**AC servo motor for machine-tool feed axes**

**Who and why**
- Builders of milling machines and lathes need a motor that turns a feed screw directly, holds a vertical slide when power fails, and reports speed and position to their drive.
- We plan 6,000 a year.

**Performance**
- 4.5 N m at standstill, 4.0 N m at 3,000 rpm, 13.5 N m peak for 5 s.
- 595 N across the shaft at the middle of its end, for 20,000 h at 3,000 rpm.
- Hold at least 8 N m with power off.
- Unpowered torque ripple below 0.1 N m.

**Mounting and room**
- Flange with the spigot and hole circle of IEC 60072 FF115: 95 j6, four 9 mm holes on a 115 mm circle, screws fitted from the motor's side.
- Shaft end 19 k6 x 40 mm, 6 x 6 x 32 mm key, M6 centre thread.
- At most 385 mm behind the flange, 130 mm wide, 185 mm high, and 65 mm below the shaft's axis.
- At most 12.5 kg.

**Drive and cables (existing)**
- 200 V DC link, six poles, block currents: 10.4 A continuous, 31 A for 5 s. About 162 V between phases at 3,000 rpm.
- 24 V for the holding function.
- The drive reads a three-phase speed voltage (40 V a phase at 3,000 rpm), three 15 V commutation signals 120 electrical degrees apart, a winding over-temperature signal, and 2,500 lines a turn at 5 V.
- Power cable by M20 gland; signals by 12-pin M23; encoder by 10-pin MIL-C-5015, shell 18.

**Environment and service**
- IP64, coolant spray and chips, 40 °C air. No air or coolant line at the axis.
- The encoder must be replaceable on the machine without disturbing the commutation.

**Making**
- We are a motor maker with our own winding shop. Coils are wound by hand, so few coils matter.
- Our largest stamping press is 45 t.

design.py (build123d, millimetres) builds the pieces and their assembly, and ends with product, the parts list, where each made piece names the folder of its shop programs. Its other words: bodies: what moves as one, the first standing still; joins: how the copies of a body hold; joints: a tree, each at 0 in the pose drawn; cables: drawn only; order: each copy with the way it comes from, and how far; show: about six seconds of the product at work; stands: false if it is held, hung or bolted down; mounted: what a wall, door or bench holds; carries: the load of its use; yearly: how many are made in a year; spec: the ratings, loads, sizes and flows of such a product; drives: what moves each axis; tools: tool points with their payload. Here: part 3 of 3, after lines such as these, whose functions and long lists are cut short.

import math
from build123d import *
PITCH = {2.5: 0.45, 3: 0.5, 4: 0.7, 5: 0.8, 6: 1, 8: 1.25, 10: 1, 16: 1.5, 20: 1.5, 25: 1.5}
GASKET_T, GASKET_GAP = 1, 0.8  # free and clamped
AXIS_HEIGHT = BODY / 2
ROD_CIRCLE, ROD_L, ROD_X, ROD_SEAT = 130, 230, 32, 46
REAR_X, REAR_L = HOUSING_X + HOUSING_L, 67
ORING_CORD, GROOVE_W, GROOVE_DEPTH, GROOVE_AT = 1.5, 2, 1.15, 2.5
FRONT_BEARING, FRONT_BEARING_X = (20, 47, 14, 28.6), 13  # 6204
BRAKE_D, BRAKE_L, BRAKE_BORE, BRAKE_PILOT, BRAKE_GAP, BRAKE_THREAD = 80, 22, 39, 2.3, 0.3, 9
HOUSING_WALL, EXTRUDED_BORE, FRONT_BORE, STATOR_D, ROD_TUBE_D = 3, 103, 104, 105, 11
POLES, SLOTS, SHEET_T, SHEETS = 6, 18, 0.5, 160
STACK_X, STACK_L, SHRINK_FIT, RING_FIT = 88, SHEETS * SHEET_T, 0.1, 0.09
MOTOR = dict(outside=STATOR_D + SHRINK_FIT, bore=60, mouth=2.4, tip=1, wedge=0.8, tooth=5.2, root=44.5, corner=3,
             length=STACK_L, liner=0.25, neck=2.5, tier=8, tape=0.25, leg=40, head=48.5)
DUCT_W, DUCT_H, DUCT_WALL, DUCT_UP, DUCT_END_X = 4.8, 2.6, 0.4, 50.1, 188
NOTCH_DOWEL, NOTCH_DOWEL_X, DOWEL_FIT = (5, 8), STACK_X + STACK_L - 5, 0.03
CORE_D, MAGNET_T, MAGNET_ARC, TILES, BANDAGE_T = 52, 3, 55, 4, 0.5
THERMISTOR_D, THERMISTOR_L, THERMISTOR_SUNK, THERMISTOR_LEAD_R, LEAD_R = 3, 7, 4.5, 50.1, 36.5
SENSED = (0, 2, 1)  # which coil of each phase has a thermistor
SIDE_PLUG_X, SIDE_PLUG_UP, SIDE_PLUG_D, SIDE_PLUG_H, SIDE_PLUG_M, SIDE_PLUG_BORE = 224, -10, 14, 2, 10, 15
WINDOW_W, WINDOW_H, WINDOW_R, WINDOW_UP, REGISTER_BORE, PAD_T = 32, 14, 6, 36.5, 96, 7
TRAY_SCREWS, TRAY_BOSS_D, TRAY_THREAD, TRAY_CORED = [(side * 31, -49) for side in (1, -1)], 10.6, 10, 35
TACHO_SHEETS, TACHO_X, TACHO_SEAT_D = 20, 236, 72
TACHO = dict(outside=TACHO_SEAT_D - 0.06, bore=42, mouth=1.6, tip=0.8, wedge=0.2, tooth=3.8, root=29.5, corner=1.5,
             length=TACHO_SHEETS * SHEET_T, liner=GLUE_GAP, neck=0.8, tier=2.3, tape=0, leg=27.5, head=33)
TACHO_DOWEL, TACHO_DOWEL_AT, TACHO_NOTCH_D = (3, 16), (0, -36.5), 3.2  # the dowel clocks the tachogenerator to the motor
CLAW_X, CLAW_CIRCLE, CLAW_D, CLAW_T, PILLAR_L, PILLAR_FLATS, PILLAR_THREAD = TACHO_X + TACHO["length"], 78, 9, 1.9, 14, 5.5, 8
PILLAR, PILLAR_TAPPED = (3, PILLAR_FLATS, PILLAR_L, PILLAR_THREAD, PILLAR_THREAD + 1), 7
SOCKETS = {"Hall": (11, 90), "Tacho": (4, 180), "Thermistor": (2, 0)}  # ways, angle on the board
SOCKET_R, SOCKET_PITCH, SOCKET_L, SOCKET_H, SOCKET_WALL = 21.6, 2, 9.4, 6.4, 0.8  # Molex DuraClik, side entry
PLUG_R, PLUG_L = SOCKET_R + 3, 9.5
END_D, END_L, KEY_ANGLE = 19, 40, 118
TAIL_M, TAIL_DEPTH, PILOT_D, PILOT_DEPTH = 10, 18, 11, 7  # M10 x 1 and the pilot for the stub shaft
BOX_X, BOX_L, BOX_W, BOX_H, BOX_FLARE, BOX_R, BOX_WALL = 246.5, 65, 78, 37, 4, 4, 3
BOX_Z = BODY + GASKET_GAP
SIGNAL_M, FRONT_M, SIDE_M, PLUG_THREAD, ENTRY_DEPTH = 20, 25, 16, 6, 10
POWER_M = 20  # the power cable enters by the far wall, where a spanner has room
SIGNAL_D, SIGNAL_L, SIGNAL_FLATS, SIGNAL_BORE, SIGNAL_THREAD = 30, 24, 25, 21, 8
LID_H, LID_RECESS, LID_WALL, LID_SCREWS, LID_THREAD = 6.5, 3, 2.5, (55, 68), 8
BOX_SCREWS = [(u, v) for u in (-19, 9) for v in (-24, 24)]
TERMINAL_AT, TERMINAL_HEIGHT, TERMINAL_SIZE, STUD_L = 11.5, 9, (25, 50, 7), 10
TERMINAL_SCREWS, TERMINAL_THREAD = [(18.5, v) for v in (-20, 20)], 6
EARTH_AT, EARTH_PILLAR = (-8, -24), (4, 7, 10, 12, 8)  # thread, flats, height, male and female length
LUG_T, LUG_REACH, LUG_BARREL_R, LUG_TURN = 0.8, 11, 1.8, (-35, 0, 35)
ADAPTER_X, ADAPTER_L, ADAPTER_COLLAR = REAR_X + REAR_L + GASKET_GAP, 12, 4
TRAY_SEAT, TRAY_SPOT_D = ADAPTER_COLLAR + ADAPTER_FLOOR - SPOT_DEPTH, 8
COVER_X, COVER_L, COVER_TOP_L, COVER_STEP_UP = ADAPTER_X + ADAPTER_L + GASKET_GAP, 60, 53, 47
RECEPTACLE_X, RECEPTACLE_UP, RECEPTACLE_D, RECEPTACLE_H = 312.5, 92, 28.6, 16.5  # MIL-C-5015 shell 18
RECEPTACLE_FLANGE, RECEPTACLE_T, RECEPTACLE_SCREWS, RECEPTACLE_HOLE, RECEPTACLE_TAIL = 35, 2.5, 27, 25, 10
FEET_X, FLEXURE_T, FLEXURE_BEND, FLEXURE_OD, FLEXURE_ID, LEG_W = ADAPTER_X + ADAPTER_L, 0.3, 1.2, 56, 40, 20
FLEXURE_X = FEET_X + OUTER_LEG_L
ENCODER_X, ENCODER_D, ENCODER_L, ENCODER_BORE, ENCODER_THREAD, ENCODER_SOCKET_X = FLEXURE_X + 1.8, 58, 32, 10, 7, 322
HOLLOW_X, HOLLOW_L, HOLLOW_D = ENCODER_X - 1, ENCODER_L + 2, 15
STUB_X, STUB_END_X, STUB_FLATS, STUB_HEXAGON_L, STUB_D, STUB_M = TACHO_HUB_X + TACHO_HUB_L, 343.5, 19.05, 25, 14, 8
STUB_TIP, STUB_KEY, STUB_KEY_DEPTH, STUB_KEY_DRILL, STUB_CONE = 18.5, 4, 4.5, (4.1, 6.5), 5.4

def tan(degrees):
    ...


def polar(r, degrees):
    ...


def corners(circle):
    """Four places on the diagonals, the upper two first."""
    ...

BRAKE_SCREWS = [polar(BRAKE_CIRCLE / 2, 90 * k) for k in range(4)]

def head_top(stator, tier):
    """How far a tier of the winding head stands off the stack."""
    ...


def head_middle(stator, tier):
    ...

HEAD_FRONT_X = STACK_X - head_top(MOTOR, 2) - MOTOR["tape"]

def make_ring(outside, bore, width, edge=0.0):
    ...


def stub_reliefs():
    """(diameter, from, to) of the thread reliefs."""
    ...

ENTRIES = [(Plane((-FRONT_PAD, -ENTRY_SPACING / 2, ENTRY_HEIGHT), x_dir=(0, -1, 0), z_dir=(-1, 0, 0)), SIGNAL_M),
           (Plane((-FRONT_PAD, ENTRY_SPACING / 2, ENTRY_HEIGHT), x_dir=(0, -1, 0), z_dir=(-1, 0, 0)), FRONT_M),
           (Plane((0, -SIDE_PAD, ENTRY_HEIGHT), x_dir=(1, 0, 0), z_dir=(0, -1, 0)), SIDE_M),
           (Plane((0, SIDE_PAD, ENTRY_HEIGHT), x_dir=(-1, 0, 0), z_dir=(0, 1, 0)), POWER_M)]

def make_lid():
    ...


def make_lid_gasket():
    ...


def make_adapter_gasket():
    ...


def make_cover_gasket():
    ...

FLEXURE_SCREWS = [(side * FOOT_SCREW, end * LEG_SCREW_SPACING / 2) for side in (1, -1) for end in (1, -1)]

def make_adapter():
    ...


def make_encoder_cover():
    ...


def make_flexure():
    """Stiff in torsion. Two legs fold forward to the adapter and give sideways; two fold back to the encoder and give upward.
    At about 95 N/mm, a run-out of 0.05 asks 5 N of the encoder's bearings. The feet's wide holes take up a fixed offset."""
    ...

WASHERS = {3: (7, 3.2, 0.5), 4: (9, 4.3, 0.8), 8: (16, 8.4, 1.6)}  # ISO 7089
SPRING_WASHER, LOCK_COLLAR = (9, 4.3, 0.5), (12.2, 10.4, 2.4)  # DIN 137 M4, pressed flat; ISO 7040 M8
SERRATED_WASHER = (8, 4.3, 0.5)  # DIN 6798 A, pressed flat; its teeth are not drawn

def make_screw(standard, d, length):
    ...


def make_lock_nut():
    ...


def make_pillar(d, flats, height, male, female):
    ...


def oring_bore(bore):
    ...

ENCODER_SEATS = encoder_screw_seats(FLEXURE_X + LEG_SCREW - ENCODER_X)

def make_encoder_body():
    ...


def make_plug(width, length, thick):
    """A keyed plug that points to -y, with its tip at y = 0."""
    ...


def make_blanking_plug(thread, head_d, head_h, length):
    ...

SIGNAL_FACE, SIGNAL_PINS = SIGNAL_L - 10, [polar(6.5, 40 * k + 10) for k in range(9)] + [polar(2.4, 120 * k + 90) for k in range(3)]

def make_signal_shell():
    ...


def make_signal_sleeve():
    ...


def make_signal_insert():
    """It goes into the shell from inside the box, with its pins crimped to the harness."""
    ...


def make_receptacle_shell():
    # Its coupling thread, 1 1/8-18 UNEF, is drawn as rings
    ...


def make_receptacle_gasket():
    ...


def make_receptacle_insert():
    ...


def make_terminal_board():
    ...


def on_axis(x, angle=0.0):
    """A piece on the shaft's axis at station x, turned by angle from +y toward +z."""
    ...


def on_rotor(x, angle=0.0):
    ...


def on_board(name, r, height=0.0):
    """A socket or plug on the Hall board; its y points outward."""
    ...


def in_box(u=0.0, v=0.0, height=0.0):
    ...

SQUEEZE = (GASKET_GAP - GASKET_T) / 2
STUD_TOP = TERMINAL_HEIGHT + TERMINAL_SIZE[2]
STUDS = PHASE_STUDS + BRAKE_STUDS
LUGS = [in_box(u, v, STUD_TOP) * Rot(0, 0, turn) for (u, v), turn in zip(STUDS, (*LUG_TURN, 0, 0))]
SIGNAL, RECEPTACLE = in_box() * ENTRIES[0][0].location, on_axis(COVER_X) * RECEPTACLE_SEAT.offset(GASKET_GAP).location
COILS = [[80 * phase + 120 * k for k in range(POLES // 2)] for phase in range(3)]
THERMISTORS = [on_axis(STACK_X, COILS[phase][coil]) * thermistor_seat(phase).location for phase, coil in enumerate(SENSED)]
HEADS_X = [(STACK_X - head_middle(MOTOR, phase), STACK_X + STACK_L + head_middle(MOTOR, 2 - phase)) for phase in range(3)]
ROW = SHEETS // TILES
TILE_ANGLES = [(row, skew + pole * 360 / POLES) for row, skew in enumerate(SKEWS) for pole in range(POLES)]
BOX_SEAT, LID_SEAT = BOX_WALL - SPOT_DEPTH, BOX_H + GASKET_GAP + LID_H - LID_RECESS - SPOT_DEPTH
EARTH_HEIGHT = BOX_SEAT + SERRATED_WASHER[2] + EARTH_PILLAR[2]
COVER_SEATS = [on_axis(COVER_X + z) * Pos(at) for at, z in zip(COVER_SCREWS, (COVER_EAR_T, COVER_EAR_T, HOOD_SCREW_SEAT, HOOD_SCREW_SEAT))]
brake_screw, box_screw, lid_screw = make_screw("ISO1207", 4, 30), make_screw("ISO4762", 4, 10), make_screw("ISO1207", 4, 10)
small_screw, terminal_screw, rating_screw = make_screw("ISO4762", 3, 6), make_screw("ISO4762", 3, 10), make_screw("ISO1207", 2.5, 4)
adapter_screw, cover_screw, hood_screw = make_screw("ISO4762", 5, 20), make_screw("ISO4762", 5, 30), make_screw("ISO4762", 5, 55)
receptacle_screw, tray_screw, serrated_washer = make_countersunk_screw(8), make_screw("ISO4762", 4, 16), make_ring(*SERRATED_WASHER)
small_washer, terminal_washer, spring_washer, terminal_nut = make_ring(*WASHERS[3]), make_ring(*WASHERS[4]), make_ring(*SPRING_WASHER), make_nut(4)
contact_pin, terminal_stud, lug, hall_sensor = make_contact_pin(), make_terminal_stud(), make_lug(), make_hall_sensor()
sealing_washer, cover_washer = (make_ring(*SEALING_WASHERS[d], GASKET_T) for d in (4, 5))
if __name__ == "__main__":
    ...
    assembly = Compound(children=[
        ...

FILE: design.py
        *[in_box(u, v, BOX_SEAT) * spring_washer for u, v in BOX_SCREWS],  # Box spring washer
        *[in_box(u, v, BOX_SEAT + SPRING_WASHER[2]) * box_screw for u, v in BOX_SCREWS],  # Box screw
        in_box(height=TERMINAL_HEIGHT) * make_terminal_board(),  # Terminal board-1
        *[in_box(u, v, STUD_TOP) * terminal_stud for u, v in STUDS],  # Terminal stud
        *[in_box(u, v, STUD_TOP - 2) * terminal_screw for u, v in TERMINAL_SCREWS],  # Terminal board screw
        *[place * lug for place in LUGS],  # Ring terminal
        *[in_box(u, v, STUD_TOP + LUG_T) * terminal_washer for u, v in STUDS],  # Terminal washer
        *[in_box(u, v, STUD_TOP + LUG_T + WASHERS[4][2]) * spring_washer for u, v in STUDS],  # Terminal spring washer
        *[in_box(u, v, STUD_TOP + LUG_T + WASHERS[4][2] + SPRING_WASHER[2]) * terminal_nut for u, v in STUDS],  # Terminal nut
        in_box(*EARTH_AT, BOX_SEAT) * serrated_washer,  # Earth serrated washer-1
        in_box(*EARTH_AT, BOX_SEAT + SERRATED_WASHER[2]) * make_pillar(*EARTH_PILLAR),  # Earth pillar-1
        in_box(*EARTH_AT, EARTH_HEIGHT) * terminal_washer,  # Earth washer-1
        in_box(*EARTH_AT, EARTH_HEIGHT + WASHERS[4][2]) * spring_washer,  # Earth spring washer-1
        in_box(*EARTH_AT, EARTH_HEIGHT + WASHERS[4][2] + SPRING_WASHER[2]) * make_screw("ISO4762", 4, 8),  # Earth screw-1
        SIGNAL * make_signal_shell(),  # Signal connector-1
        SIGNAL * make_signal_sleeve(),  # Signal sleeve-1
        SIGNAL * make_signal_insert(),  # Signal insert-1
        *[SIGNAL * Pos(*at, SIGNAL_FACE) * contact_pin for at in SIGNAL_PINS],  # Signal pin
        in_box() * ENTRIES[1][0].location * Rot(0, 0, 65) * make_blanking_plug(FRONT_M, 29, 3, PLUG_THREAD),  # Front entry plug-1
        in_box() * ENTRIES[2][0].location * Rot(0, 0, 28) * make_blanking_plug(SIDE_M, 20, 3, PLUG_THREAD),  # Side entry plug-1
        in_box() * ENTRIES[3][0].location * make_blanking_plug(POWER_M, 24, 3, PLUG_THREAD),  # Power entry plug-1
        in_box(height=BOX_H + SQUEEZE) * make_lid_gasket(),  # Lid gasket-1
        in_box(height=BOX_H + GASKET_GAP) * make_lid(),  # Lid-1
        *[in_box(height=LID_SEAT) * at * serrated_washer for at in GridLocations(*LID_SCREWS, 2, 2)],  # Lid washer
        *[in_box(height=LID_SEAT + SERRATED_WASHER[2]) * at * Rot(0, 0, 50) * lid_screw for at in GridLocations(*LID_SCREWS, 2, 2)],  # Lid screw
        on_axis(REAR_X + REAR_L + SQUEEZE) * make_adapter_gasket(),  # Adapter gasket-1
        on_axis(ADAPTER_X) * make_adapter(),  # Adapter-1
        *[on_axis(FEET_X) * Pos(at) * adapter_screw for at in corners(ROD_CIRCLE)[:2]],  # Adapter screw
        *[on_axis(ADAPTER_X + TRAY_SEAT) * Pos(at) * tray_screw for at in TRAY_SCREWS],  # Tray screw
        on_axis(FLEXURE_X) * make_flexure(),  # Flexure-1
        *[on_axis(FEET_X + FLEXURE_T) * Pos(at) * small_washer for at in FLEXURE_SCREWS],  # Flexure washer
        *[on_axis(FEET_X + FLEXURE_T + WASHERS[3][2]) * Pos(at) * small_screw for at in FLEXURE_SCREWS],  # Flexure screw
        *[on_axis(ENCODER_X) * seat.offset(FLEXURE_T).location * small_screw for seat in ENCODER_SEATS],  # Encoder screw
        on_axis(ENCODER_X) * make_encoder_body(),  # Encoder-1
        on_rotor(HOLLOW_X) * make_ring(HOLLOW_D, ENCODER_BORE, HOLLOW_L, 0.3),  # Encoder hollow shaft-1
        on_rotor(HOLLOW_X + HOLLOW_L) * make_ring(*WASHERS[STUB_M]),  # Stub washer-1
        on_rotor(HOLLOW_X + HOLLOW_L + WASHERS[STUB_M][2]) * make_lock_nut(),  # Stub nut-1
        on_axis(ENCODER_SOCKET_X) * Pos(0, ENCODER_D / 2) * make_plug(16, 9, 6),  # Encoder plug-1
        on_axis(FEET_X + SQUEEZE) * make_cover_gasket(),  # Cover gasket-1
        on_axis(COVER_X) * make_encoder_cover(),  # Encoder cover-1
        *[seat * Pos(0, 0, SQUEEZE) * cover_washer for seat in COVER_SEATS],  # Cover sealing washer
        *[seat * Pos(0, 0, GASKET_GAP) * cover_screw for seat in COVER_SEATS[:2]],  # Cover screw
        *[seat * Pos(0, 0, GASKET_GAP) * hood_screw for seat in COVER_SEATS[2:]],  # Hood screw
        RECEPTACLE * Pos(0, 0, SQUEEZE - GASKET_GAP) * make_receptacle_gasket(),  # Receptacle gasket-1
        RECEPTACLE * make_receptacle_shell(),  # Encoder receptacle-1
        RECEPTACLE * make_receptacle_insert(),  # Receptacle insert-1
        *[RECEPTACLE * at * Pos(0, 0, RECEPTACLE_T) * receptacle_screw for at in GridLocations(RECEPTACLE_SCREWS, RECEPTACLE_SCREWS, 2, 2)],  # Receptacle screw
    ])


# ---------------------------------------------------------------- product

def copies(name, count):
    return [f"{name}-{k + 1}" for k in range(count)]


def spot(place, *point):
    return tuple((place * Pos(*point)).position)


def wire(d, colour, *way):
    """A lead through the corners of its way, bent at three diameters and a little more."""
    points = [Vector(p) for p in way]
    runs = [(b - a).normalized() for a, b in zip(points, points[1:])]
    stops = [(points[0], runs[0])]
    for corner, before, after in zip(points[1:], runs, runs[1:]):
        back = 3.2 * d * tan(before.get_angle(after) / 2)
        stops += [(corner - before * back, before), (corner + after * back, after)]
    stops.append((points[-1], runs[-1]))
    return {"d": d, "finish": f"{colour} plastic", "through": [["frame", [round(v, 2) for v in at], [round(v, 3) for v in run]] for at, run in stops]}


def up(x, y, height):
    return x, y, AXIS_HEIGHT + height


def barrel(lug, back=0.0):
    return spot(LUGS[lug], -LUG_REACH - back, 0, LUG_BARREL_R + 0.1)


def phase_lead(colour, slot_angle, tier, lug):
    y, height = polar(LEAD_R, slot_angle)
    rise = barrel(lug, 10.5)
    return wire(2.6, colour, up(STACK_X + STACK_L + head_top(MOTOR, tier), y, height), up(REAR_X - 8.2, y, height), up(REAR_X, rise[1], WINDOW_UP - 1),
                up(rise[0], rise[1], WINDOW_UP - 1), rise, barrel(lug))


def tier_x(stator, face, way, tier):
    return face + way * head_middle(stator, tier)


def jumper(d, stator, x, start):
    """A sleeved link that joins two coils of a phase in series, across the gap in their tier that begins at the angle start."""
    r, cap = (stator["leg"] + stator["head"]) / 2, math.degrees((stator["head"] - stator["leg"]) / (stator["head"] + stator["leg"]))
    angles = (start + cap, start + 180 / POLES, start + 360 / POLES - cap)
    return {"d": d, "finish": "white plastic", "through": [["frame", [round(v, 2) for v in up(x, *polar(r, a))], [0, *(round(v, 3) for v in polar(1, a + 90))]] for a in angles]}


def star_link(d, stator, face, r, angle, tier):
    """From the last coil of phase U or W to that of V, where the three meet."""
    ends = [(face + head_top(stator, t), polar(r, a)) for a, t in ((angle, tier), (STAR_ANGLE, 1))]
    top = face + head_top(stator, 2) + 3.5 * d
    return wire(d, "white", up(ends[0][0], *ends[0][1]), up(top, *ends[0][1]), up(top, *ends[1][1]), up(ends[1][0], *ends[1][1]))


def windings(d, stator, face, r):
    return [*[jumper(d, stator, tier_x(stator, face, 1, 2 - phase), start) for phase, gaps in enumerate(JUMPERS) for start in gaps],
            star_link(d, stator, face, r, STAR_ANGLE - 20, 2), star_link(d, stator, face, r, STAR_ANGLE + 20, 0)]


def into_plug(name, way, reach):
    """The last three corners of a lead that comes from the front to a plug on the Hall board; its ways count from the plug's middle."""
    plug = on_board(name, PLUG_R + PLUG_L, SOCKET_H / 2) * Pos(way * SOCKET_PITCH, 0)
    return spot(plug, 0, reach, -9), spot(plug, 0, reach, 0), spot(plug, 0, 0, 0)


def tacho_lead(phase, angle, way):
    x = tier_x(TACHO, TACHO_X, -1, phase)
    return wire(0.8, "white", up(x, *polar(TACHO["head"], angle)), up(x, *polar(TACHO["head"] + 6, angle)), *into_plug("Tacho", way, 7))


def brake_lead(colour, side, lug):
    y, lane, end = 0.8 * side, 2.3 * side, barrel(lug)
    return wire(1.4, colour, up(HEAD_FRONT_X, y, DUCT_UP), up(REAR_X - 15, y, DUCT_UP), up(REAR_X - 6, lane, WINDOW_UP + 4), up(BOX_X - 9, lane, WINDOW_UP + 4),
                (BOX_X - 9, lane, BOX_Z + STUD_TOP + 8), (BOX_X + 1, end[1], BOX_Z + STUD_TOP + 8), (BOX_X + 4, end[1], end[2]), end)

def thermistor_link(phase):
    """From one phase's thermistor round the heads to the next."""
    (x0, x1), start = (HEADS_X[k][1] for k in (phase, phase + 1)), COILS[phase][SENSED[phase]] + 360 / POLES
    side, step = math.degrees(THERMISTOR_D / 2 / THERMISTOR_LEAD_R), 2 * 360 / SLOTS
    stops = ((x0, start - side, 0), ((x0 + x1) / 2, start - step / 2, -0.35), (x1, start - step + side, 0))
    return {"d": 1, "finish": "yellow plastic", "through": [["frame", [round(v, 2) for v in up(x, *polar(THERMISTOR_LEAD_R, a))], [slope, *(round(v, 3) for v in polar(1, a - 90))]] for x, a, slope in stops]}


def thermistor_lead(phase, side, *round_the_heads):
    start = spot(THERMISTORS[phase], THERMISTOR_D / 2, 0, THERMISTOR_LEAD_R - MOTOR["head"] + THERMISTOR_SUNK)
    y, height, front, rear = 11 + 0.8 * side, WINDOW_UP + 3 - 0.8 * side, REAR_X - 10.5, CLAW_X + 5 - side
    return wire(1, "blue", start, (front, *start[1:]), *[up(front, *at) for at in round_the_heads], up(front, y, height), up(rear, y, height),
                up(rear, *polar(49 - side, 45)), *into_plug("Thermistor", side / 2, 9 - side))


HARNESS_END, HARNESS_START = spot(SIGNAL, -2, 0, -SIGNAL_THREAD), into_plug("Hall", 0, 12)[:0:-1]
JUMPERS, STAR_ANGLE, TACHO_STAR_R, TACHO_STAR_X = [(300, 180), (20, 260), (340, 220)], 200, 24.5, CLAW_X + 11.7
LOOP_FRONT, LOOP_REAR, LOOP_ASIDE, LOOP_UP = 295, 331, 38, 53

# Supply rails, all from the drive in its cabinet:
#   DC link 200 V, through the inverter: phases U, V, W, 10.4 A standing and 31 A for 5 s, 1.5 mm2 leads from three studs to the star-connected coils.
#   24 V, 0.7 A, through the drive's brake relay, which the stop button drops with the contactor: two studs, through the duct to the brake's socket.
#   15 V, 60 mA at most, by the signal connector and its eleven-core harness: the Hall board, whose three outputs return in the same harness.
#   The tachogenerator (three phases and star point, 40 V) and the three thermistors in series plug into the board, and go on in that harness to the drive's inputs.
#   5 V, 150 mA, by the encoder receptacle: the encoder, whose tracks return in the same cable.
#   The protective earth goes on a brass pillar that is screwed into a bare thread of the rear shield; bare faces and the tie rods carry it on to the housing.
#   Serrated washers on bare seats bond the box to that pillar, and the lid to the box.
#   The fuses and the cables to the drive are the machine builder's: his M20 gland takes the place of the power entry's plug. The other entries are spare.
CABLES = [
    phase_lead("black", 60, 2, 2), phase_lead("blue", 80, 1, 1), phase_lead("brown", 100, 0, 0), brake_lead("red", 1, 4), brake_lead("blue", -1, 3),
    thermistor_lead(0, -1), thermistor_link(0), thermistor_link(1), thermistor_lead(2, 1, polar(45, 20), polar(45, 53)),
    *windings(1.5, MOTOR, STACK_X + STACK_L, LEAD_R), *windings(0.5, TACHO, CLAW_X, TACHO_STAR_R),
    tacho_lead(2, 160, 1.5), tacho_lead(0, 180, 0.5), tacho_lead(1, 200, -0.5),
    wire(0.8, "white", up(CLAW_X + head_top(TACHO, 1), *polar(TACHO_STAR_R, STAR_ANGLE)), up(TACHO_STAR_X, *polar(TACHO_STAR_R, STAR_ANGLE)), *into_plug("Tacho", -1.5, 7)),
    wire(3.4, "grey", *HARNESS_START, (BOX_X - 13, HARNESS_END[1], HARNESS_START[1][2]), (BOX_X - 13, *HARNESS_END[1:]), HARNESS_END),
    # a service loop lets the encoder cover come off far enough to pull the plug
    wire(4, "black", up(ENCODER_SOCKET_X, 0, ENCODER_D / 2 + 9), up(ENCODER_SOCKET_X, 0, LOOP_UP), up(ENCODER_SOCKET_X, -LOOP_ASIDE, LOOP_UP), up(LOOP_FRONT, -LOOP_ASIDE, LOOP_UP),
         up(LOOP_FRONT, LOOP_ASIDE, LOOP_UP), up(LOOP_REAR, LOOP_ASIDE, LOOP_UP + 6), up(RECEPTACLE_X, 0, LOOP_UP + 12), up(RECEPTACLE_X, 0, RECEPTACLE_UP - RECEPTACLE_TAIL)),
]

PAINT = "#5c574b paint"


def made(name, material, finish, **more):
    return {name: {"folder": name.lower().replace(" ", "_"), "material": material, "finish": finish, **more}}


def thread(male, d, start, end):
    return {"male": male, "d": d, "pitch": PITCH[d], "from": list(start), "to": list(end)}


def threaded(name, d, length, finish, material="steel", **more):
    return {"bought": name, "finish": finish, "material": material, "threads": [thread(True, d, (0, 0, 0), (0, 0, -length))], **more}


def spacer(d, flats, height, male, female):
    return {"bought": f"hexagon spacer M{d}x{height}, male {male} mm and female", "finish": "brass", "material": "brass",
            "threads": [thread(True, d, (0, 0, 0), (0, 0, -male)), thread(False, d, (0, 0, height), (0, 0, height - female))]}


BRAKE = "permanent-magnet holding brake 24 V 0.7 A 9 Nm, 80 mm, with axial plug"
ENCODER = "incremental optical encoder 5 V 2500 lines, 58 mm, hollow shaft 10 mm"
CONNECTOR, CONTACTS = "M23 signal connector shell, M20 rear thread with O-ring", "M23 contact insert, 12 crimp pins, fitted from behind"
SOCKET = "MIL-C-5015 box receptacle, shell 18, 10 pins"
TERMINALS = "motor terminal board 25 x 50 with five M4 studs, 400 V 25 A"
# 27 turns a coil give 163 V at 3000 rpm with 0.68 T in the gap and the stepped rows, and fill 47 % of the slot.
# Only the wire is bought: the maker winds and varnishes the coils, and laces their ends along the heads to where the leads leave
WINDING = {"bought": "enamelled copper wire 2 x 1.06 mm class F, 27 turns wound in place", "finish": "copper", "material": "copper", "grams": 134}
# 132 turns a coil give 40 V a phase at 3000 rpm; the slots are lined with epoxy powder, which is not drawn
TACHO_WINDING = {"bought": "enamelled copper wire 0.25 mm class F, 132 turns wound in place", "finish": "copper", "material": "copper", "grams": 6}

PIECES = {
    **made("Housing", "aluminium 6063-T6", PAINT), **made("Front shield", "aluminium A380", PAINT),
    **made("Rear shield", "aluminium A380", PAINT, threads=[thread(False, 5, (*at, ROD_SEAT), (*at, REAR_L)) for at in corners(ROD_CIRCLE)]),
    **made("Terminal box", "aluminium A380", PAINT), **made("Lid", "aluminium A380", PAINT),
    **made("Adapter", "aluminium A380", PAINT), **made("Encoder cover", "aluminium A380", PAINT),
    **made("Rating plate", "aluminium 5052-H32", "aluminium"),
    # The flux alternates in both stators, which are of electrical steel to EN 10106; in the rotor it is steady, and plain sheet serves
    **made("Stator lamination", "electrical steel M400-50A", "steel"), **made("Tacho lamination", "electrical steel M400-50A", "steel"),
    **made("Rotor lamination", "steel DC01", "steel"), **made("Rotor end lamination", "steel DC01", "steel"),
    **made("Shaft", "steel C45", "steel"), **made("Balance ring", "aluminium 7075-T6", "aluminium"), **made("Front balance ring", "aluminium 7075-T6", "aluminium"),
    **made("Tacho hub", "free-cutting steel 11SMnPb30", "steel"),
    **made("Stub shaft", "free-cutting steel 11SMnPb30", "steel", threads=[thread(True, TAIL_M, (0, 0, -STUB_TIP), (0, 0, stub_reliefs()[0][1])),
                                                                          thread(True, STUB_M, (0, 0, stub_reliefs()[1][2]), (0, 0, STUB_END_X - STUB_X))]),
    **made("Claw washer", "structural steel S355", "zinc steel"),
    **made("Flexure", "stainless spring steel 301", "stainless steel"), **made("Hall board", "FR4", "green plastic"),
    **made("Box gasket", "rubber NBR", "black rubber"), **made("Lid gasket", "rubber NBR", "black rubber"),
    **made("Adapter gasket", "rubber NBR", "black rubber"), **made("Cover gasket", "rubber NBR", "black rubber"),
    **{f"Stator coil {phase}": WINDING for phase in "UVW"}, **{f"Tacho coil {phase}": TACHO_WINDING for phase in "RST"},
    "Slot liner": {"bought": "aramid slot liner 0.25 mm class F", "finish": "#e8dfc0 plastic", "material": "aramid paper", "grams": 0.7},
    "Slot wedge": {"bought": "glass-epoxy slot wedge 0.8 mm", "finish": "#c9b36a plastic", "material": "glass epoxy", "grams": 0.7},
    "Head tape": {"bought": "aramid phase tape 0.25 mm class F, wound in place", "finish": "#e8dfc0 plastic", "material": "aramid paper", "grams": 0.3},
    "Thermistor": {"bought": "bead of a triple PTC thermistor DIN 44082, 145 C", "finish": "blue plastic", "material": "ceramic", "grams": 0.1},
    "Lead duct": {"bought": "glass-epoxy tube 4.8 x 2.6 x 0.4 class H", "finish": "#c9b36a plastic", "material": "glass epoxy", "grams": 1.2},
    "Rotor magnet": {"bought": "SmCo arc magnet R29 x 3 x 20, 55 deg", "finish": "dark grey paint", "material": "samarium cobalt", "grams": 13.2},
    "Tacho magnet": {"bought": "SmCo arc magnet R20.5 x 2.5 x 12, 55 deg", "finish": "dark grey paint", "material": "samarium cobalt", "grams": 4.6},
    "Hall magnet ring": {"bought": "bonded ferrite ring magnet 41 x 30 x 4, 6 poles", "finish": "black plastic", "material": "ferrite", "grams": 9},
    "Hall sensor": {"bought": "latching Hall sensor 3 to 24 V, 4 mT, SOT-23, 150 C", "finish": "black plastic", "material": "glass epoxy", "grams": 0.01},
    "Rotor bandage": {"bought": "glass-fibre banding tape, wound in place", "finish": "#c8b070 plastic", "material": "glass epoxy", "grams": 15},
    "Drive key": {"bought": "parallel key DIN 6885 A 6x6x32", "finish": "steel", "material": "steel"},
    "Brake key": {"bought": "parallel key DIN 6885 A 8x7x18", "finish": "steel", "material": "steel"},
    "Tacho key": {"bought": "parallel key DIN 6885 A 5x5x10", "finish": "steel", "material": "steel"},
    # Both bearings are 2Z C3, greased for life
    "Front bearing outer": {"bought": "BEARING 6204"}, "Front bearing inner": {"bought": "BEARING 6204"},
    "Rear bearing outer": {"bought": "BEARING 6203"}, "Rear bearing inner": {"bought": "BEARING 6203"},
    "Bearing circlip": {"bought": "circlip DIN 471 20x1.2", "finish": "blackened steel", "material": "spring steel", "flexible": True},
    "Brake circlip": {"bought": "circlip DIN 471 25x1.2", "finish": "blackened steel", "material": "spring steel", "flexible": True},
    "Wave spring": {"bought": "wave spring for a 40 mm bearing bore, 33 x 39.6 x 0.46, 5 mm free, 105 N at 2 mm", "finish": "blackened steel", "material": "spring steel", "flexible": True},
    "Hub spring": {"bought": "wave spring for a 25 mm shaft, 25.5 x 32 x 0.4, 2.5 mm free, 75 N at 1.5 mm", "finish": "blackened steel", "material": "spring steel", "flexible": True},
    "Brake shim": {"bought": "shim ring DIN 988 25x35x0.5", "finish": "steel", "material": "steel"},
    "Shaft seal": {"bought": "radial shaft seal DIN 3760 A 20x30x7 FKM", "finish": "brown rubber", "material": "rubber FKM"},
    "Front O-ring": {"bought": f"ORING {oring_bore(FRONT_BORE):g}x{ORING_CORD:g}"}, "Rear O-ring": {"bought": f"ORING {oring_bore(STATOR_D):g}x{ORING_CORD:g}"},
    "Brake magnet": {"bought": BRAKE, "finish": "zinc steel", "material": "steel", "grams": 560,
                     "threads": [thread(False, 4, (*at, 0), (*at, BRAKE_THREAD)) for at in BRAKE_SCREWS]},
    "Brake armature": {"bought": BRAKE, "finish": "blackened steel", "material": "steel", "grams": 290},
    "Brake plug": {"bought": BRAKE, "finish": "black plastic", "material": "PPS-GF40", "grams": 1.5},
    "Brake socket": {"bought": "blind-mate socket, 2 ways, 200 C", "finish": "black plastic", "material": "PPS-GF40", "grams": 1},
    "Encoder": {"bought": ENCODER, "finish": "black plastic", "material": "aluminium", "grams": 130,
                "threads": [thread(False, 3, seat.origin, seat.offset(-ENCODER_THREAD).origin) for seat in ENCODER_SEATS]},
    "Encoder hollow shaft": {"bought": ENCODER, "finish": "stainless steel", "material": "stainless steel", "grams": 27},
    "Encoder plug": {"bought": "keyed crimp plug, 10 ways", "finish": "white plastic", "material": "PA6", "grams": 1},
    **{f"{name} socket": {"bought": f"Molex DuraClik 502352 socket, {ways} ways, 125 C", "finish": "white plastic", "material": "PA46", "grams": ways / 8} for name, (ways, _) in SOCKETS.items()},
    **{f"{name} plug": {"bought": f"Molex DuraClik 560123 latching keyed plug, {ways} ways, 125 C", "finish": "white plastic", "material": "PBT-GF30", "grams": ways / 8} for name, (ways, _) in SOCKETS.items()},
    "Signal connector": threaded(CONNECTOR, SIGNAL_M, SIGNAL_THREAD, "chrome", "zinc", grams=55),
    "Signal sleeve": {"bought": CONNECTOR, "finish": "black plastic", "material": "PBT-GF30", "grams": 1},
    "Signal insert": {"bought": CONTACTS, "finish": "black plastic", "material": "PBT-GF30", "grams": 6},
    "Signal pin": {"bought": CONTACTS, "finish": "chrome", "material": "brass"},
    "Encoder receptacle": {"bought": SOCKET, "finish": "#77705c paint", "material": "aluminium", "grams": 15},
    "Receptacle insert": {"bought": SOCKET, "finish": "black plastic", "material": "bakelite", "grams": 10},
    "Receptacle gasket": {"bought": "flange gasket for MIL-C-5015 shell 18", "finish": "black rubber", "material": "rubber CR"},
    "Terminal board": {"bought": TERMINALS, "finish": "#d8d0b8 plastic", "material": "bakelite", "grams": 14},
    "Terminal stud": {"bought": TERMINALS, "finish": "brass", "material": "brass", "threads": [thread(True, 4, (0, 0, 0), (0, 0, STUD_L))]},
    "Ring terminal": {"bought": "insulated crimp ring terminal DIN 46237 M4", "finish": "zinc steel", "material": "copper"},
    # The sealing rings of the plugs and of the signal connector lie in grooves under their heads, and are not drawn
    **{f"{name} entry plug": threaded(f"slotted blanking plug M{d}x1.5 with sealing ring", d, PLUG_THREAD, PAINT, "PA6") for name, d in (("Front", FRONT_M), ("Side", SIDE_M), ("Power", POWER_M))},
    "Access plug": threaded("slotted screw plug M10x1 with sealing ring", SIDE_PLUG_M, 5, PAINT, "brass"),
    "Pillar": spacer(*PILLAR), "Earth pillar": spacer(*EARTH_PILLAR),
    **{name: {"bought": "serrated lock washer DIN 6798 A 4.3", "finish": "zinc steel", "material": "spring steel"} for name in ("Earth serrated washer", "Lid washer")},
    "Brake screw": threaded("slotted cheese head screw ISO 1207 M4x30", 4, 30, "zinc steel"),
    # A steel ring round the rubber carries the screw's force
    "Sealing washer": {"bought": "bonded sealing washer M4, 4.1 x 7.2 x 1", "finish": "black rubber", "material": "rubber NBR"},
    "Cover sealing washer": {"bought": "bonded sealing washer M5, 5.7 x 9 x 1", "finish": PAINT, "material": "rubber NBR"},
    "Lid screw": threaded("slotted cheese head screw ISO 1207 M4x10", 4, 10, PAINT),
    "Rating screw": threaded("slotted cheese head screw ISO 1207 M2.5x4", 2.5, 4, "chrome"),
    "Receptacle screw": {"bought": "ISO10642 M3x8", "finish": PAINT},
    # The tie rods are studs of class 8.8, threaded at their ends only
    "Tie rod": {"bought": f"ROD M5x{ROD_L}", "finish": PAINT}, "Tie nut": {"bought": "ISO4032 M5", "finish": PAINT},
    "Box screw": {"bought": "ISO4762 M4x10"}, "Terminal board screw": {"bought": "ISO4762 M3x10"}, "Earth screw": {"bought": "ISO4762 M4x8"},
    "Terminal washer": {"bought": "ISO7089 M4"}, "Earth washer": {"bought": "ISO7089 M4"}, "Terminal nut": {"bought": "ISO4032 M4", "finish": "brass"},
    **{f"{name} spring washer": {"bought": "DIN137 M4"} for name in ("Box", "Terminal", "Earth")},
    **{name: {"bought": f"ISO2338 {d}x{length}"} for name, (d, length) in (("Notch dowel", NOTCH_DOWEL), ("Tacho dowel", TACHO_DOWEL))},
    "Grommet": {"bought": "oval grommet for a 32 x 14 hole in a 4 mm wall", "finish": "black rubber", "material": "silicone"},
    "Flexure washer": {"bought": "ISO7089 M3"}, "Board washer": {"bought": "ISO7089 M3"}, "Board screw": {"bought": "ISO4762 M3x6"},
    "Flexure screw": {"bought": "ISO4762 M3x6"}, "Encoder screw": {"bought": "ISO4762 M3x6"},
    "Stub washer": {"bought": "ISO7089 M8"}, "Stub nut": {"bought": "ISO7040 M8"}, "Adapter screw": {"bought": "ISO4762 M5x20"}, "Tray screw": {"bought": "ISO4762 M4x16"},
    "Cover screw": {"bought": "ISO4762 M5x30", "finish": PAINT}, "Hood screw": {"bought": "ISO4762 M5x55", "finish": PAINT},
}

STATOR_STACK, TACHO_STACK, END_ROWS = copies("Stator lamination", SHEETS), copies("Tacho lamination", TACHO_SHEETS), copies("Rotor end lamination", 2 * ROW)
ROTOR_STACK = END_ROWS[:ROW] + copies("Rotor lamination", SHEETS - 2 * ROW) + END_ROWS[ROW:]
MAGNETS, TACHO_MAGNETS, LINERS, WEDGES = copies("Rotor magnet", POLES * TILES), copies("Tacho magnet", POLES), copies("Slot liner", SLOTS), copies("Slot wedge", SLOTS)
STATOR_COILS = [copies(f"Stator coil {phase}", POLES // 2) for phase in "UVW"]
TAPES = [copies("Head tape", 3 * POLES)[phase * POLES:(phase + 1) * POLES] for phase in range(3)]
TACHO_COILS = [copies(f"Tacho coil {phase}", POLES // 2) for phase in "RST"]
FRONT, REAR, ABOVE, BELOW, NEAR, FAR = [-1, 0, 0], [1, 0, 0], [0, 0, 1], [0, 0, -1], [0, -1, 0], [0, 1, 0]


def outward(angle):
    return [0, *polar(1, angle)]


def put(names, way=None, travel=None, **more):
    step = {"put": [names] if isinstance(names, str) else names, **more}
    return {**step, "from": way, "travel": travel} if way else step


def plug_in(name):
    return put(f"{name} plug-1", path=[[0, *polar(8, SOCKETS[name][1])], [20, 0, 0]])


def stacked(sheets):
    return [put(sheets[0]), *[put(sheet, REAR, 3) for sheet in sheets[1:]]]


JOINS = [
    *[[a, b, "glue"] for stack in (STATOR_STACK, ROTOR_STACK, TACHO_STACK) for a, b in zip(stack, stack[1:])],
    *[[STATOR_STACK[k], "Housing-1", "press"] for k in (0, SHEETS // 2, SHEETS - 1)],
    # The stator is also bonded: retaining compound for 200 C cures in the hot housing, and holds and conducts when the shrink fit eases above 100 C.
    *[[STATOR_STACK[k], "Housing-1", "glue"] for k in (SHEETS // 4, 3 * SHEETS // 4)],
    *[[ROTOR_STACK[k], "Shaft-1", "press"] for k in (0, SHEETS // 2, SHEETS - 1)],
    ["Notch dowel-1", "Housing-1", "press"], ["Tacho dowel-1", "Rear shield-1", "press"], ["Grommet-1", "Rear shield-1", "snap"],
    # Liners, wedges, coils, tapes, thermistors, duct and socket are one body of impregnating varnish, and each magnet is glued over its whole back
    *[[liner, STATOR_STACK[SHEETS // 2], "glue"] for liner in LINERS], *[[wedge, liner, "glue"] for wedge, liner in zip(WEDGES, LINERS)],
    *[[coil, LINERS[angle * SLOTS // 360 % SLOTS], "glue"] for phase, angles in zip(STATOR_COILS, COILS) for coil, angle in zip(phase, angles)],
    *[[coil, TACHO_STACK[TACHO_SHEETS // 2], "glue"] for phase in TACHO_COILS for coil in phase],
    *[[tape, STATOR_COILS[phase][k // 2], "glue"] for phase in range(3) for k, tape in enumerate(TAPES[phase])],
    *[[bead, phase[coil], "glue"] for bead, phase, coil in zip(copies("Thermistor", 3), STATOR_COILS, SENSED)],
    ["Lead duct-1", TAPES[2][4], "glue"], ["Brake socket-1", TAPES[2][4], "glue"],
    *[[magnet, ROTOR_STACK[(2 * (k // POLES) + 1) * SHEETS // (2 * TILES)], "glue"] for k, magnet in enumerate(MAGNETS)],
    # A jig that takes the hub by its keyway sets the tachogenerator's magnets with a pole on it, and magnetises the glued Hall ring likewise.
    *[[magnet, "Tacho hub-1", "glue"] for magnet in TACHO_MAGNETS + ["Hall magnet ring-1"]],
    ["Rotor bandage-1", "Rotor magnet-1", "glue"],
    # The balance rings are shrunk on. The keys, tight in P9 keyways, and the seal, with its rubber oversize, are drawn at nominal size
    *[[name, "Shaft-1", "press"] for name in ("Front balance ring-1", "Balance ring-1", "Drive key-1", "Brake key-1", "Tacho key-1", "Front bearing inner-1", "Rear bearing inner-1")],
    ["Bearing circlip-1", "Shaft-1", "snap"], ["Brake circlip-1", "Shaft-1", "snap"], ["Shaft seal-1", "Front shield-1", "press"],
    # Sealant locks these threads; on tie rods and receptacle screws it also shuts a way past the seals.
    ["Stub shaft-1", "Shaft-1", "glue"], *[[rod, "Rear shield-1", "glue"] for rod in copies("Tie rod", 4)],
    *[[screw, "Encoder cover-1", "glue"] for screw in copies("Receptacle screw", 4)],
    # The other screws and nuts without a spring washer or insert get a drop of removable thread locker, and the latches of plugs and insert are not drawn
    *[join for name in SOCKETS for join in ([f"{name} socket-1", "Hall board-1", "solder"], [f"{name} plug-1", f"{name} socket-1", "press"])],
    *[[sensor, "Hall board-1", "solder"] for sensor in copies("Hall sensor", 3)],
    ["Encoder plug-1", "Encoder-1", "press"], ["Signal insert-1", "Signal connector-1", "press"],
]

ORDER = [
    put("Housing-1"), put("Notch dowel-1", BELOW, 12),
    {"group": "stator", "steps": [
        *stacked(STATOR_STACK), put(LINERS, REAR, 90), *[put(names, in_place="wound") for phase in zip(STATOR_COILS, TAPES) for names in phase], put(WEDGES, REAR, 115),
        *[put(bead, outward(COILS[phase][SENSED[phase]] + 360 / POLES), 10) for phase, bead in enumerate(copies("Thermistor", 3))],
        put("Lead duct-1", ABOVE, 10), put("Brake socket-1", FRONT, 10)]},
    put("@stator", REAR, 170),
    {"group": "rotor", "steps": [
        put("Shaft-1"), put("Front balance ring-1", REAR, 185), {"group": "core", "steps": stacked(ROTOR_STACK)}, put("@core", REAR, 180),
        *[put(tile, outward(KEY_ANGLE + angle), 15) for tile, (_, angle) in zip(MAGNETS, TILE_ANGLES)], put("Balance ring-1", REAR, 100), put("Rotor bandage-1", in_place="wound"),
        put("Hub spring-1", FRONT, 120), put("Brake key-1", outward(KEY_ANGLE), 15), put("Brake armature-1", FRONT, 115), put("Brake shim-1", FRONT, 100), put("Brake circlip-1", FRONT, 100),
        put(["Brake magnet-1", "Brake plug-1"], FRONT, 105), put(["Front bearing outer-1", "Front bearing inner-1"], FRONT, 75), put("Bearing circlip-1", FRONT, 60),
        put(["Rear bearing outer-1", "Rear bearing inner-1"], REAR, 55), put("Tacho key-1", outward(KEY_ANGLE), 15),
        {"group": "front end", "steps": [put("Front shield-1"), put("Shaft seal-1", REAR, 55), put("Front O-ring-1", REAR, 12)]},
        put("@front end", FRONT, 100), put(copies("Sealing washer", 4), FRONT, 15), put(copies("Brake screw", 4), FRONT, 40)]},
    put("@rotor", FRONT, 225),
    {"group": "rear end", "steps": [put("Rear shield-1"), put("Tacho dowel-1", REAR, 50), put("Grommet-1", FRONT, 15), put("Rear O-ring-1", FRONT, 12),
                                    put("Wave spring-1", FRONT, 30), put(copies("Tie rod", 4), FRONT, 70)]},
    put("@rear end", REAR, 235),
    *[put(nut, path=[[-9, 0, 0], [-9, y / 2, z / 2]]) for nut, (y, z) in zip(copies("Tie nut", 4), corners(ROD_CIRCLE))],
    {"group": "tacho rotor", "steps": [put("Tacho hub-1"), put(TACHO_MAGNETS, FRONT, 35), put("Hall magnet ring-1", REAR, 10)]},
    put("@tacho rotor", REAR, 60), put("Stub shaft-1", REAR, 40),
    {"group": "tacho stator", "steps": [*stacked(TACHO_STACK), *[put(phase, in_place="wound") for phase in TACHO_COILS]]},
    put("@tacho stator", REAR, 120), put(copies("Claw washer", 4), REAR, 35), put(copies("Pillar", 4), REAR, 40),
    {"group": "sensor board", "steps": [put("Hall board-1"), put(copies("Hall sensor", 3), FRONT, 10), put([f"{name} socket-1" for name in SOCKETS], REAR, 10)]},
    put("@sensor board", REAR, 85), put(copies("Board washer", 4), REAR, 20), put(copies("Board screw", 4), REAR, 25),
    plug_in("Tacho"), plug_in("Thermistor"), put("Access plug-1", NEAR, 15),
    {"group": "box", "steps": [put("Terminal box-1"), put(["Signal connector-1", "Signal sleeve-1"], FRONT, 20), put("Front entry plug-1", FRONT, 15),
                               put("Side entry plug-1", NEAR, 15), put("Power entry plug-1", FAR, 15),
                               put(["Signal insert-1", *copies("Signal pin", len(SIGNAL_PINS))], path=[[36, 0, 0], [0, 0, 30]])]},
    put("Box gasket-1", ABOVE, 10), put("@box", ABOVE, 15), put(copies("Box spring washer", 4), ABOVE, 40), put(copies("Box screw", 4), ABOVE, 50),
    put("Earth serrated washer-1", ABOVE, 40), put("Earth pillar-1", ABOVE, 50), plug_in("Hall"),
    put(["Terminal board-1", *copies("Terminal stud", 5)], ABOVE, 40), put(copies("Terminal board screw", 2), ABOVE, 40),
    put(copies("Ring terminal", 5), ABOVE, 30), put(copies("Terminal washer", 5), ABOVE, 30),
    put(copies("Terminal spring washer", 5), ABOVE, 30), put(copies("Terminal nut", 5), ABOVE, 30),
    put("Earth washer-1", ABOVE, 30), put("Earth spring washer-1", ABOVE, 30), put("Earth screw-1", ABOVE, 40),
    put("Lid gasket-1", ABOVE, 10), put("Lid-1", ABOVE, 15), put(copies("Lid washer", 4), ABOVE, 10), put(copies("Lid screw", 4), ABOVE, 20),
    put("Adapter gasket-1", REAR, 75), put("Adapter-1", REAR, 75), put(copies("Adapter screw", 2), REAR, 30), put(copies("Tray screw", 2), REAR, 30),
    {"group": "encoder", "steps": [put(["Encoder-1", "Encoder hollow shaft-1"]), put("Flexure-1", FRONT, 20),
                                   put(copies("Encoder screw", 4)[:2], ABOVE, 12), put(copies("Encoder screw", 4)[2:], BELOW, 12)]},
    put("@encoder", REAR, 60), put("Stub washer-1", REAR, 15), put("Stub nut-1", REAR, 15),
    put(copies("Flexure washer", 4), REAR, 45), put(copies("Flexure screw", 4), REAR, 50), put("Encoder plug-1", ABOVE, 12),
    {"group": "hood", "steps": [put("Encoder cover-1"), put("Receptacle gasket-1", ABOVE, 10), put(["Encoder receptacle-1", "Receptacle insert-1"], ABOVE, 20), put(copies("Receptacle screw", 4), ABOVE, 15)]},
    put("Cover gasket-1", REAR, 60), put("@hood", REAR, 60), put(copies("Cover sealing washer", 4), REAR, 55), put(copies("Cover screw", 2), REAR, 40), put(copies("Hood screw", 2), REAR, 65),
    put("Rating plate-1", NEAR, 10), put(copies("Rating screw", 2), NEAR, 10), put("Drive key-1", outward(KEY_ANGLE), 10),
]

product = {
    "name": "AC servo motor",
    "yearly": 6000,
    "pieces": PIECES,
    "bodies": {"frame": ["Housing-1"],
               "rotor": ["Shaft-1", "Drive key-1", "Brake key-1", "Tacho key-1", "Front balance ring-1", "Balance ring-1", *ROTOR_STACK, *MAGNETS, "Rotor bandage-1",
                         "Front bearing inner-1", "Bearing circlip-1", "Rear bearing inner-1", "Hub spring-1", "Brake armature-1", "Brake shim-1", "Brake circlip-1", "Tacho hub-1", *TACHO_MAGNETS,
                         "Hall magnet ring-1", "Stub shaft-1", "Encoder hollow shaft-1", "Stub washer-1", "Stub nut-1"]},
    "joins": JOINS,
    "joints": [{"name": "shaft", "type": "hinge", "on": "frame", "moves": "rotor", "at": [FRONT_BEARING_X + FRONT_BEARING[2] / 2, 0, AXIS_HEIGHT], "axis": [1, 0, 0]}],
    # 4.5 N m is the standing torque; at 3000 rpm it is 4.0.
    "drives": [{"joint": "shaft", "by": [STATOR_STACK[SHEETS * 3 // 8], MAGNETS[POLES]], "rated": 4.5, "peak": 13.5, "speed": 18000, "brake": True}],
    "tools": [{"on": "Shaft-1", "at": [-END_L / 2, 0, AXIS_HEIGHT], "payload_kg": 60}],
    "cables": CABLES,
    "order": ORDER,
    "show": [{"move": {"shaft": 180}, "seconds": 1.5}, {"move": {"shaft": 1080}, "seconds": 2.5, "steady": True}, {"move": {"shaft": 0}, "seconds": 2}],
    "stands": False,
    "mounted": ["Front shield-1"],
    "carries": [{"on": ["Shaft-1"], "newtons": 595}],
    "spec": {"grams": 10000, "size": [389, 117, 166], "volts": 162, "watts": 1260, "ip": 64,
             "mates": [["Front shield-1", "PCD 115"], ["Shaft-1", "M6"]],
             "loads": [{"on": "Shaft-1", "newtons": 595, "way": [0, 0, -1], "at": [-END_L / 2, 0, AXIS_HEIGHT]}, {"joint": "shaft", "newton_metres": 13.5}]},
}
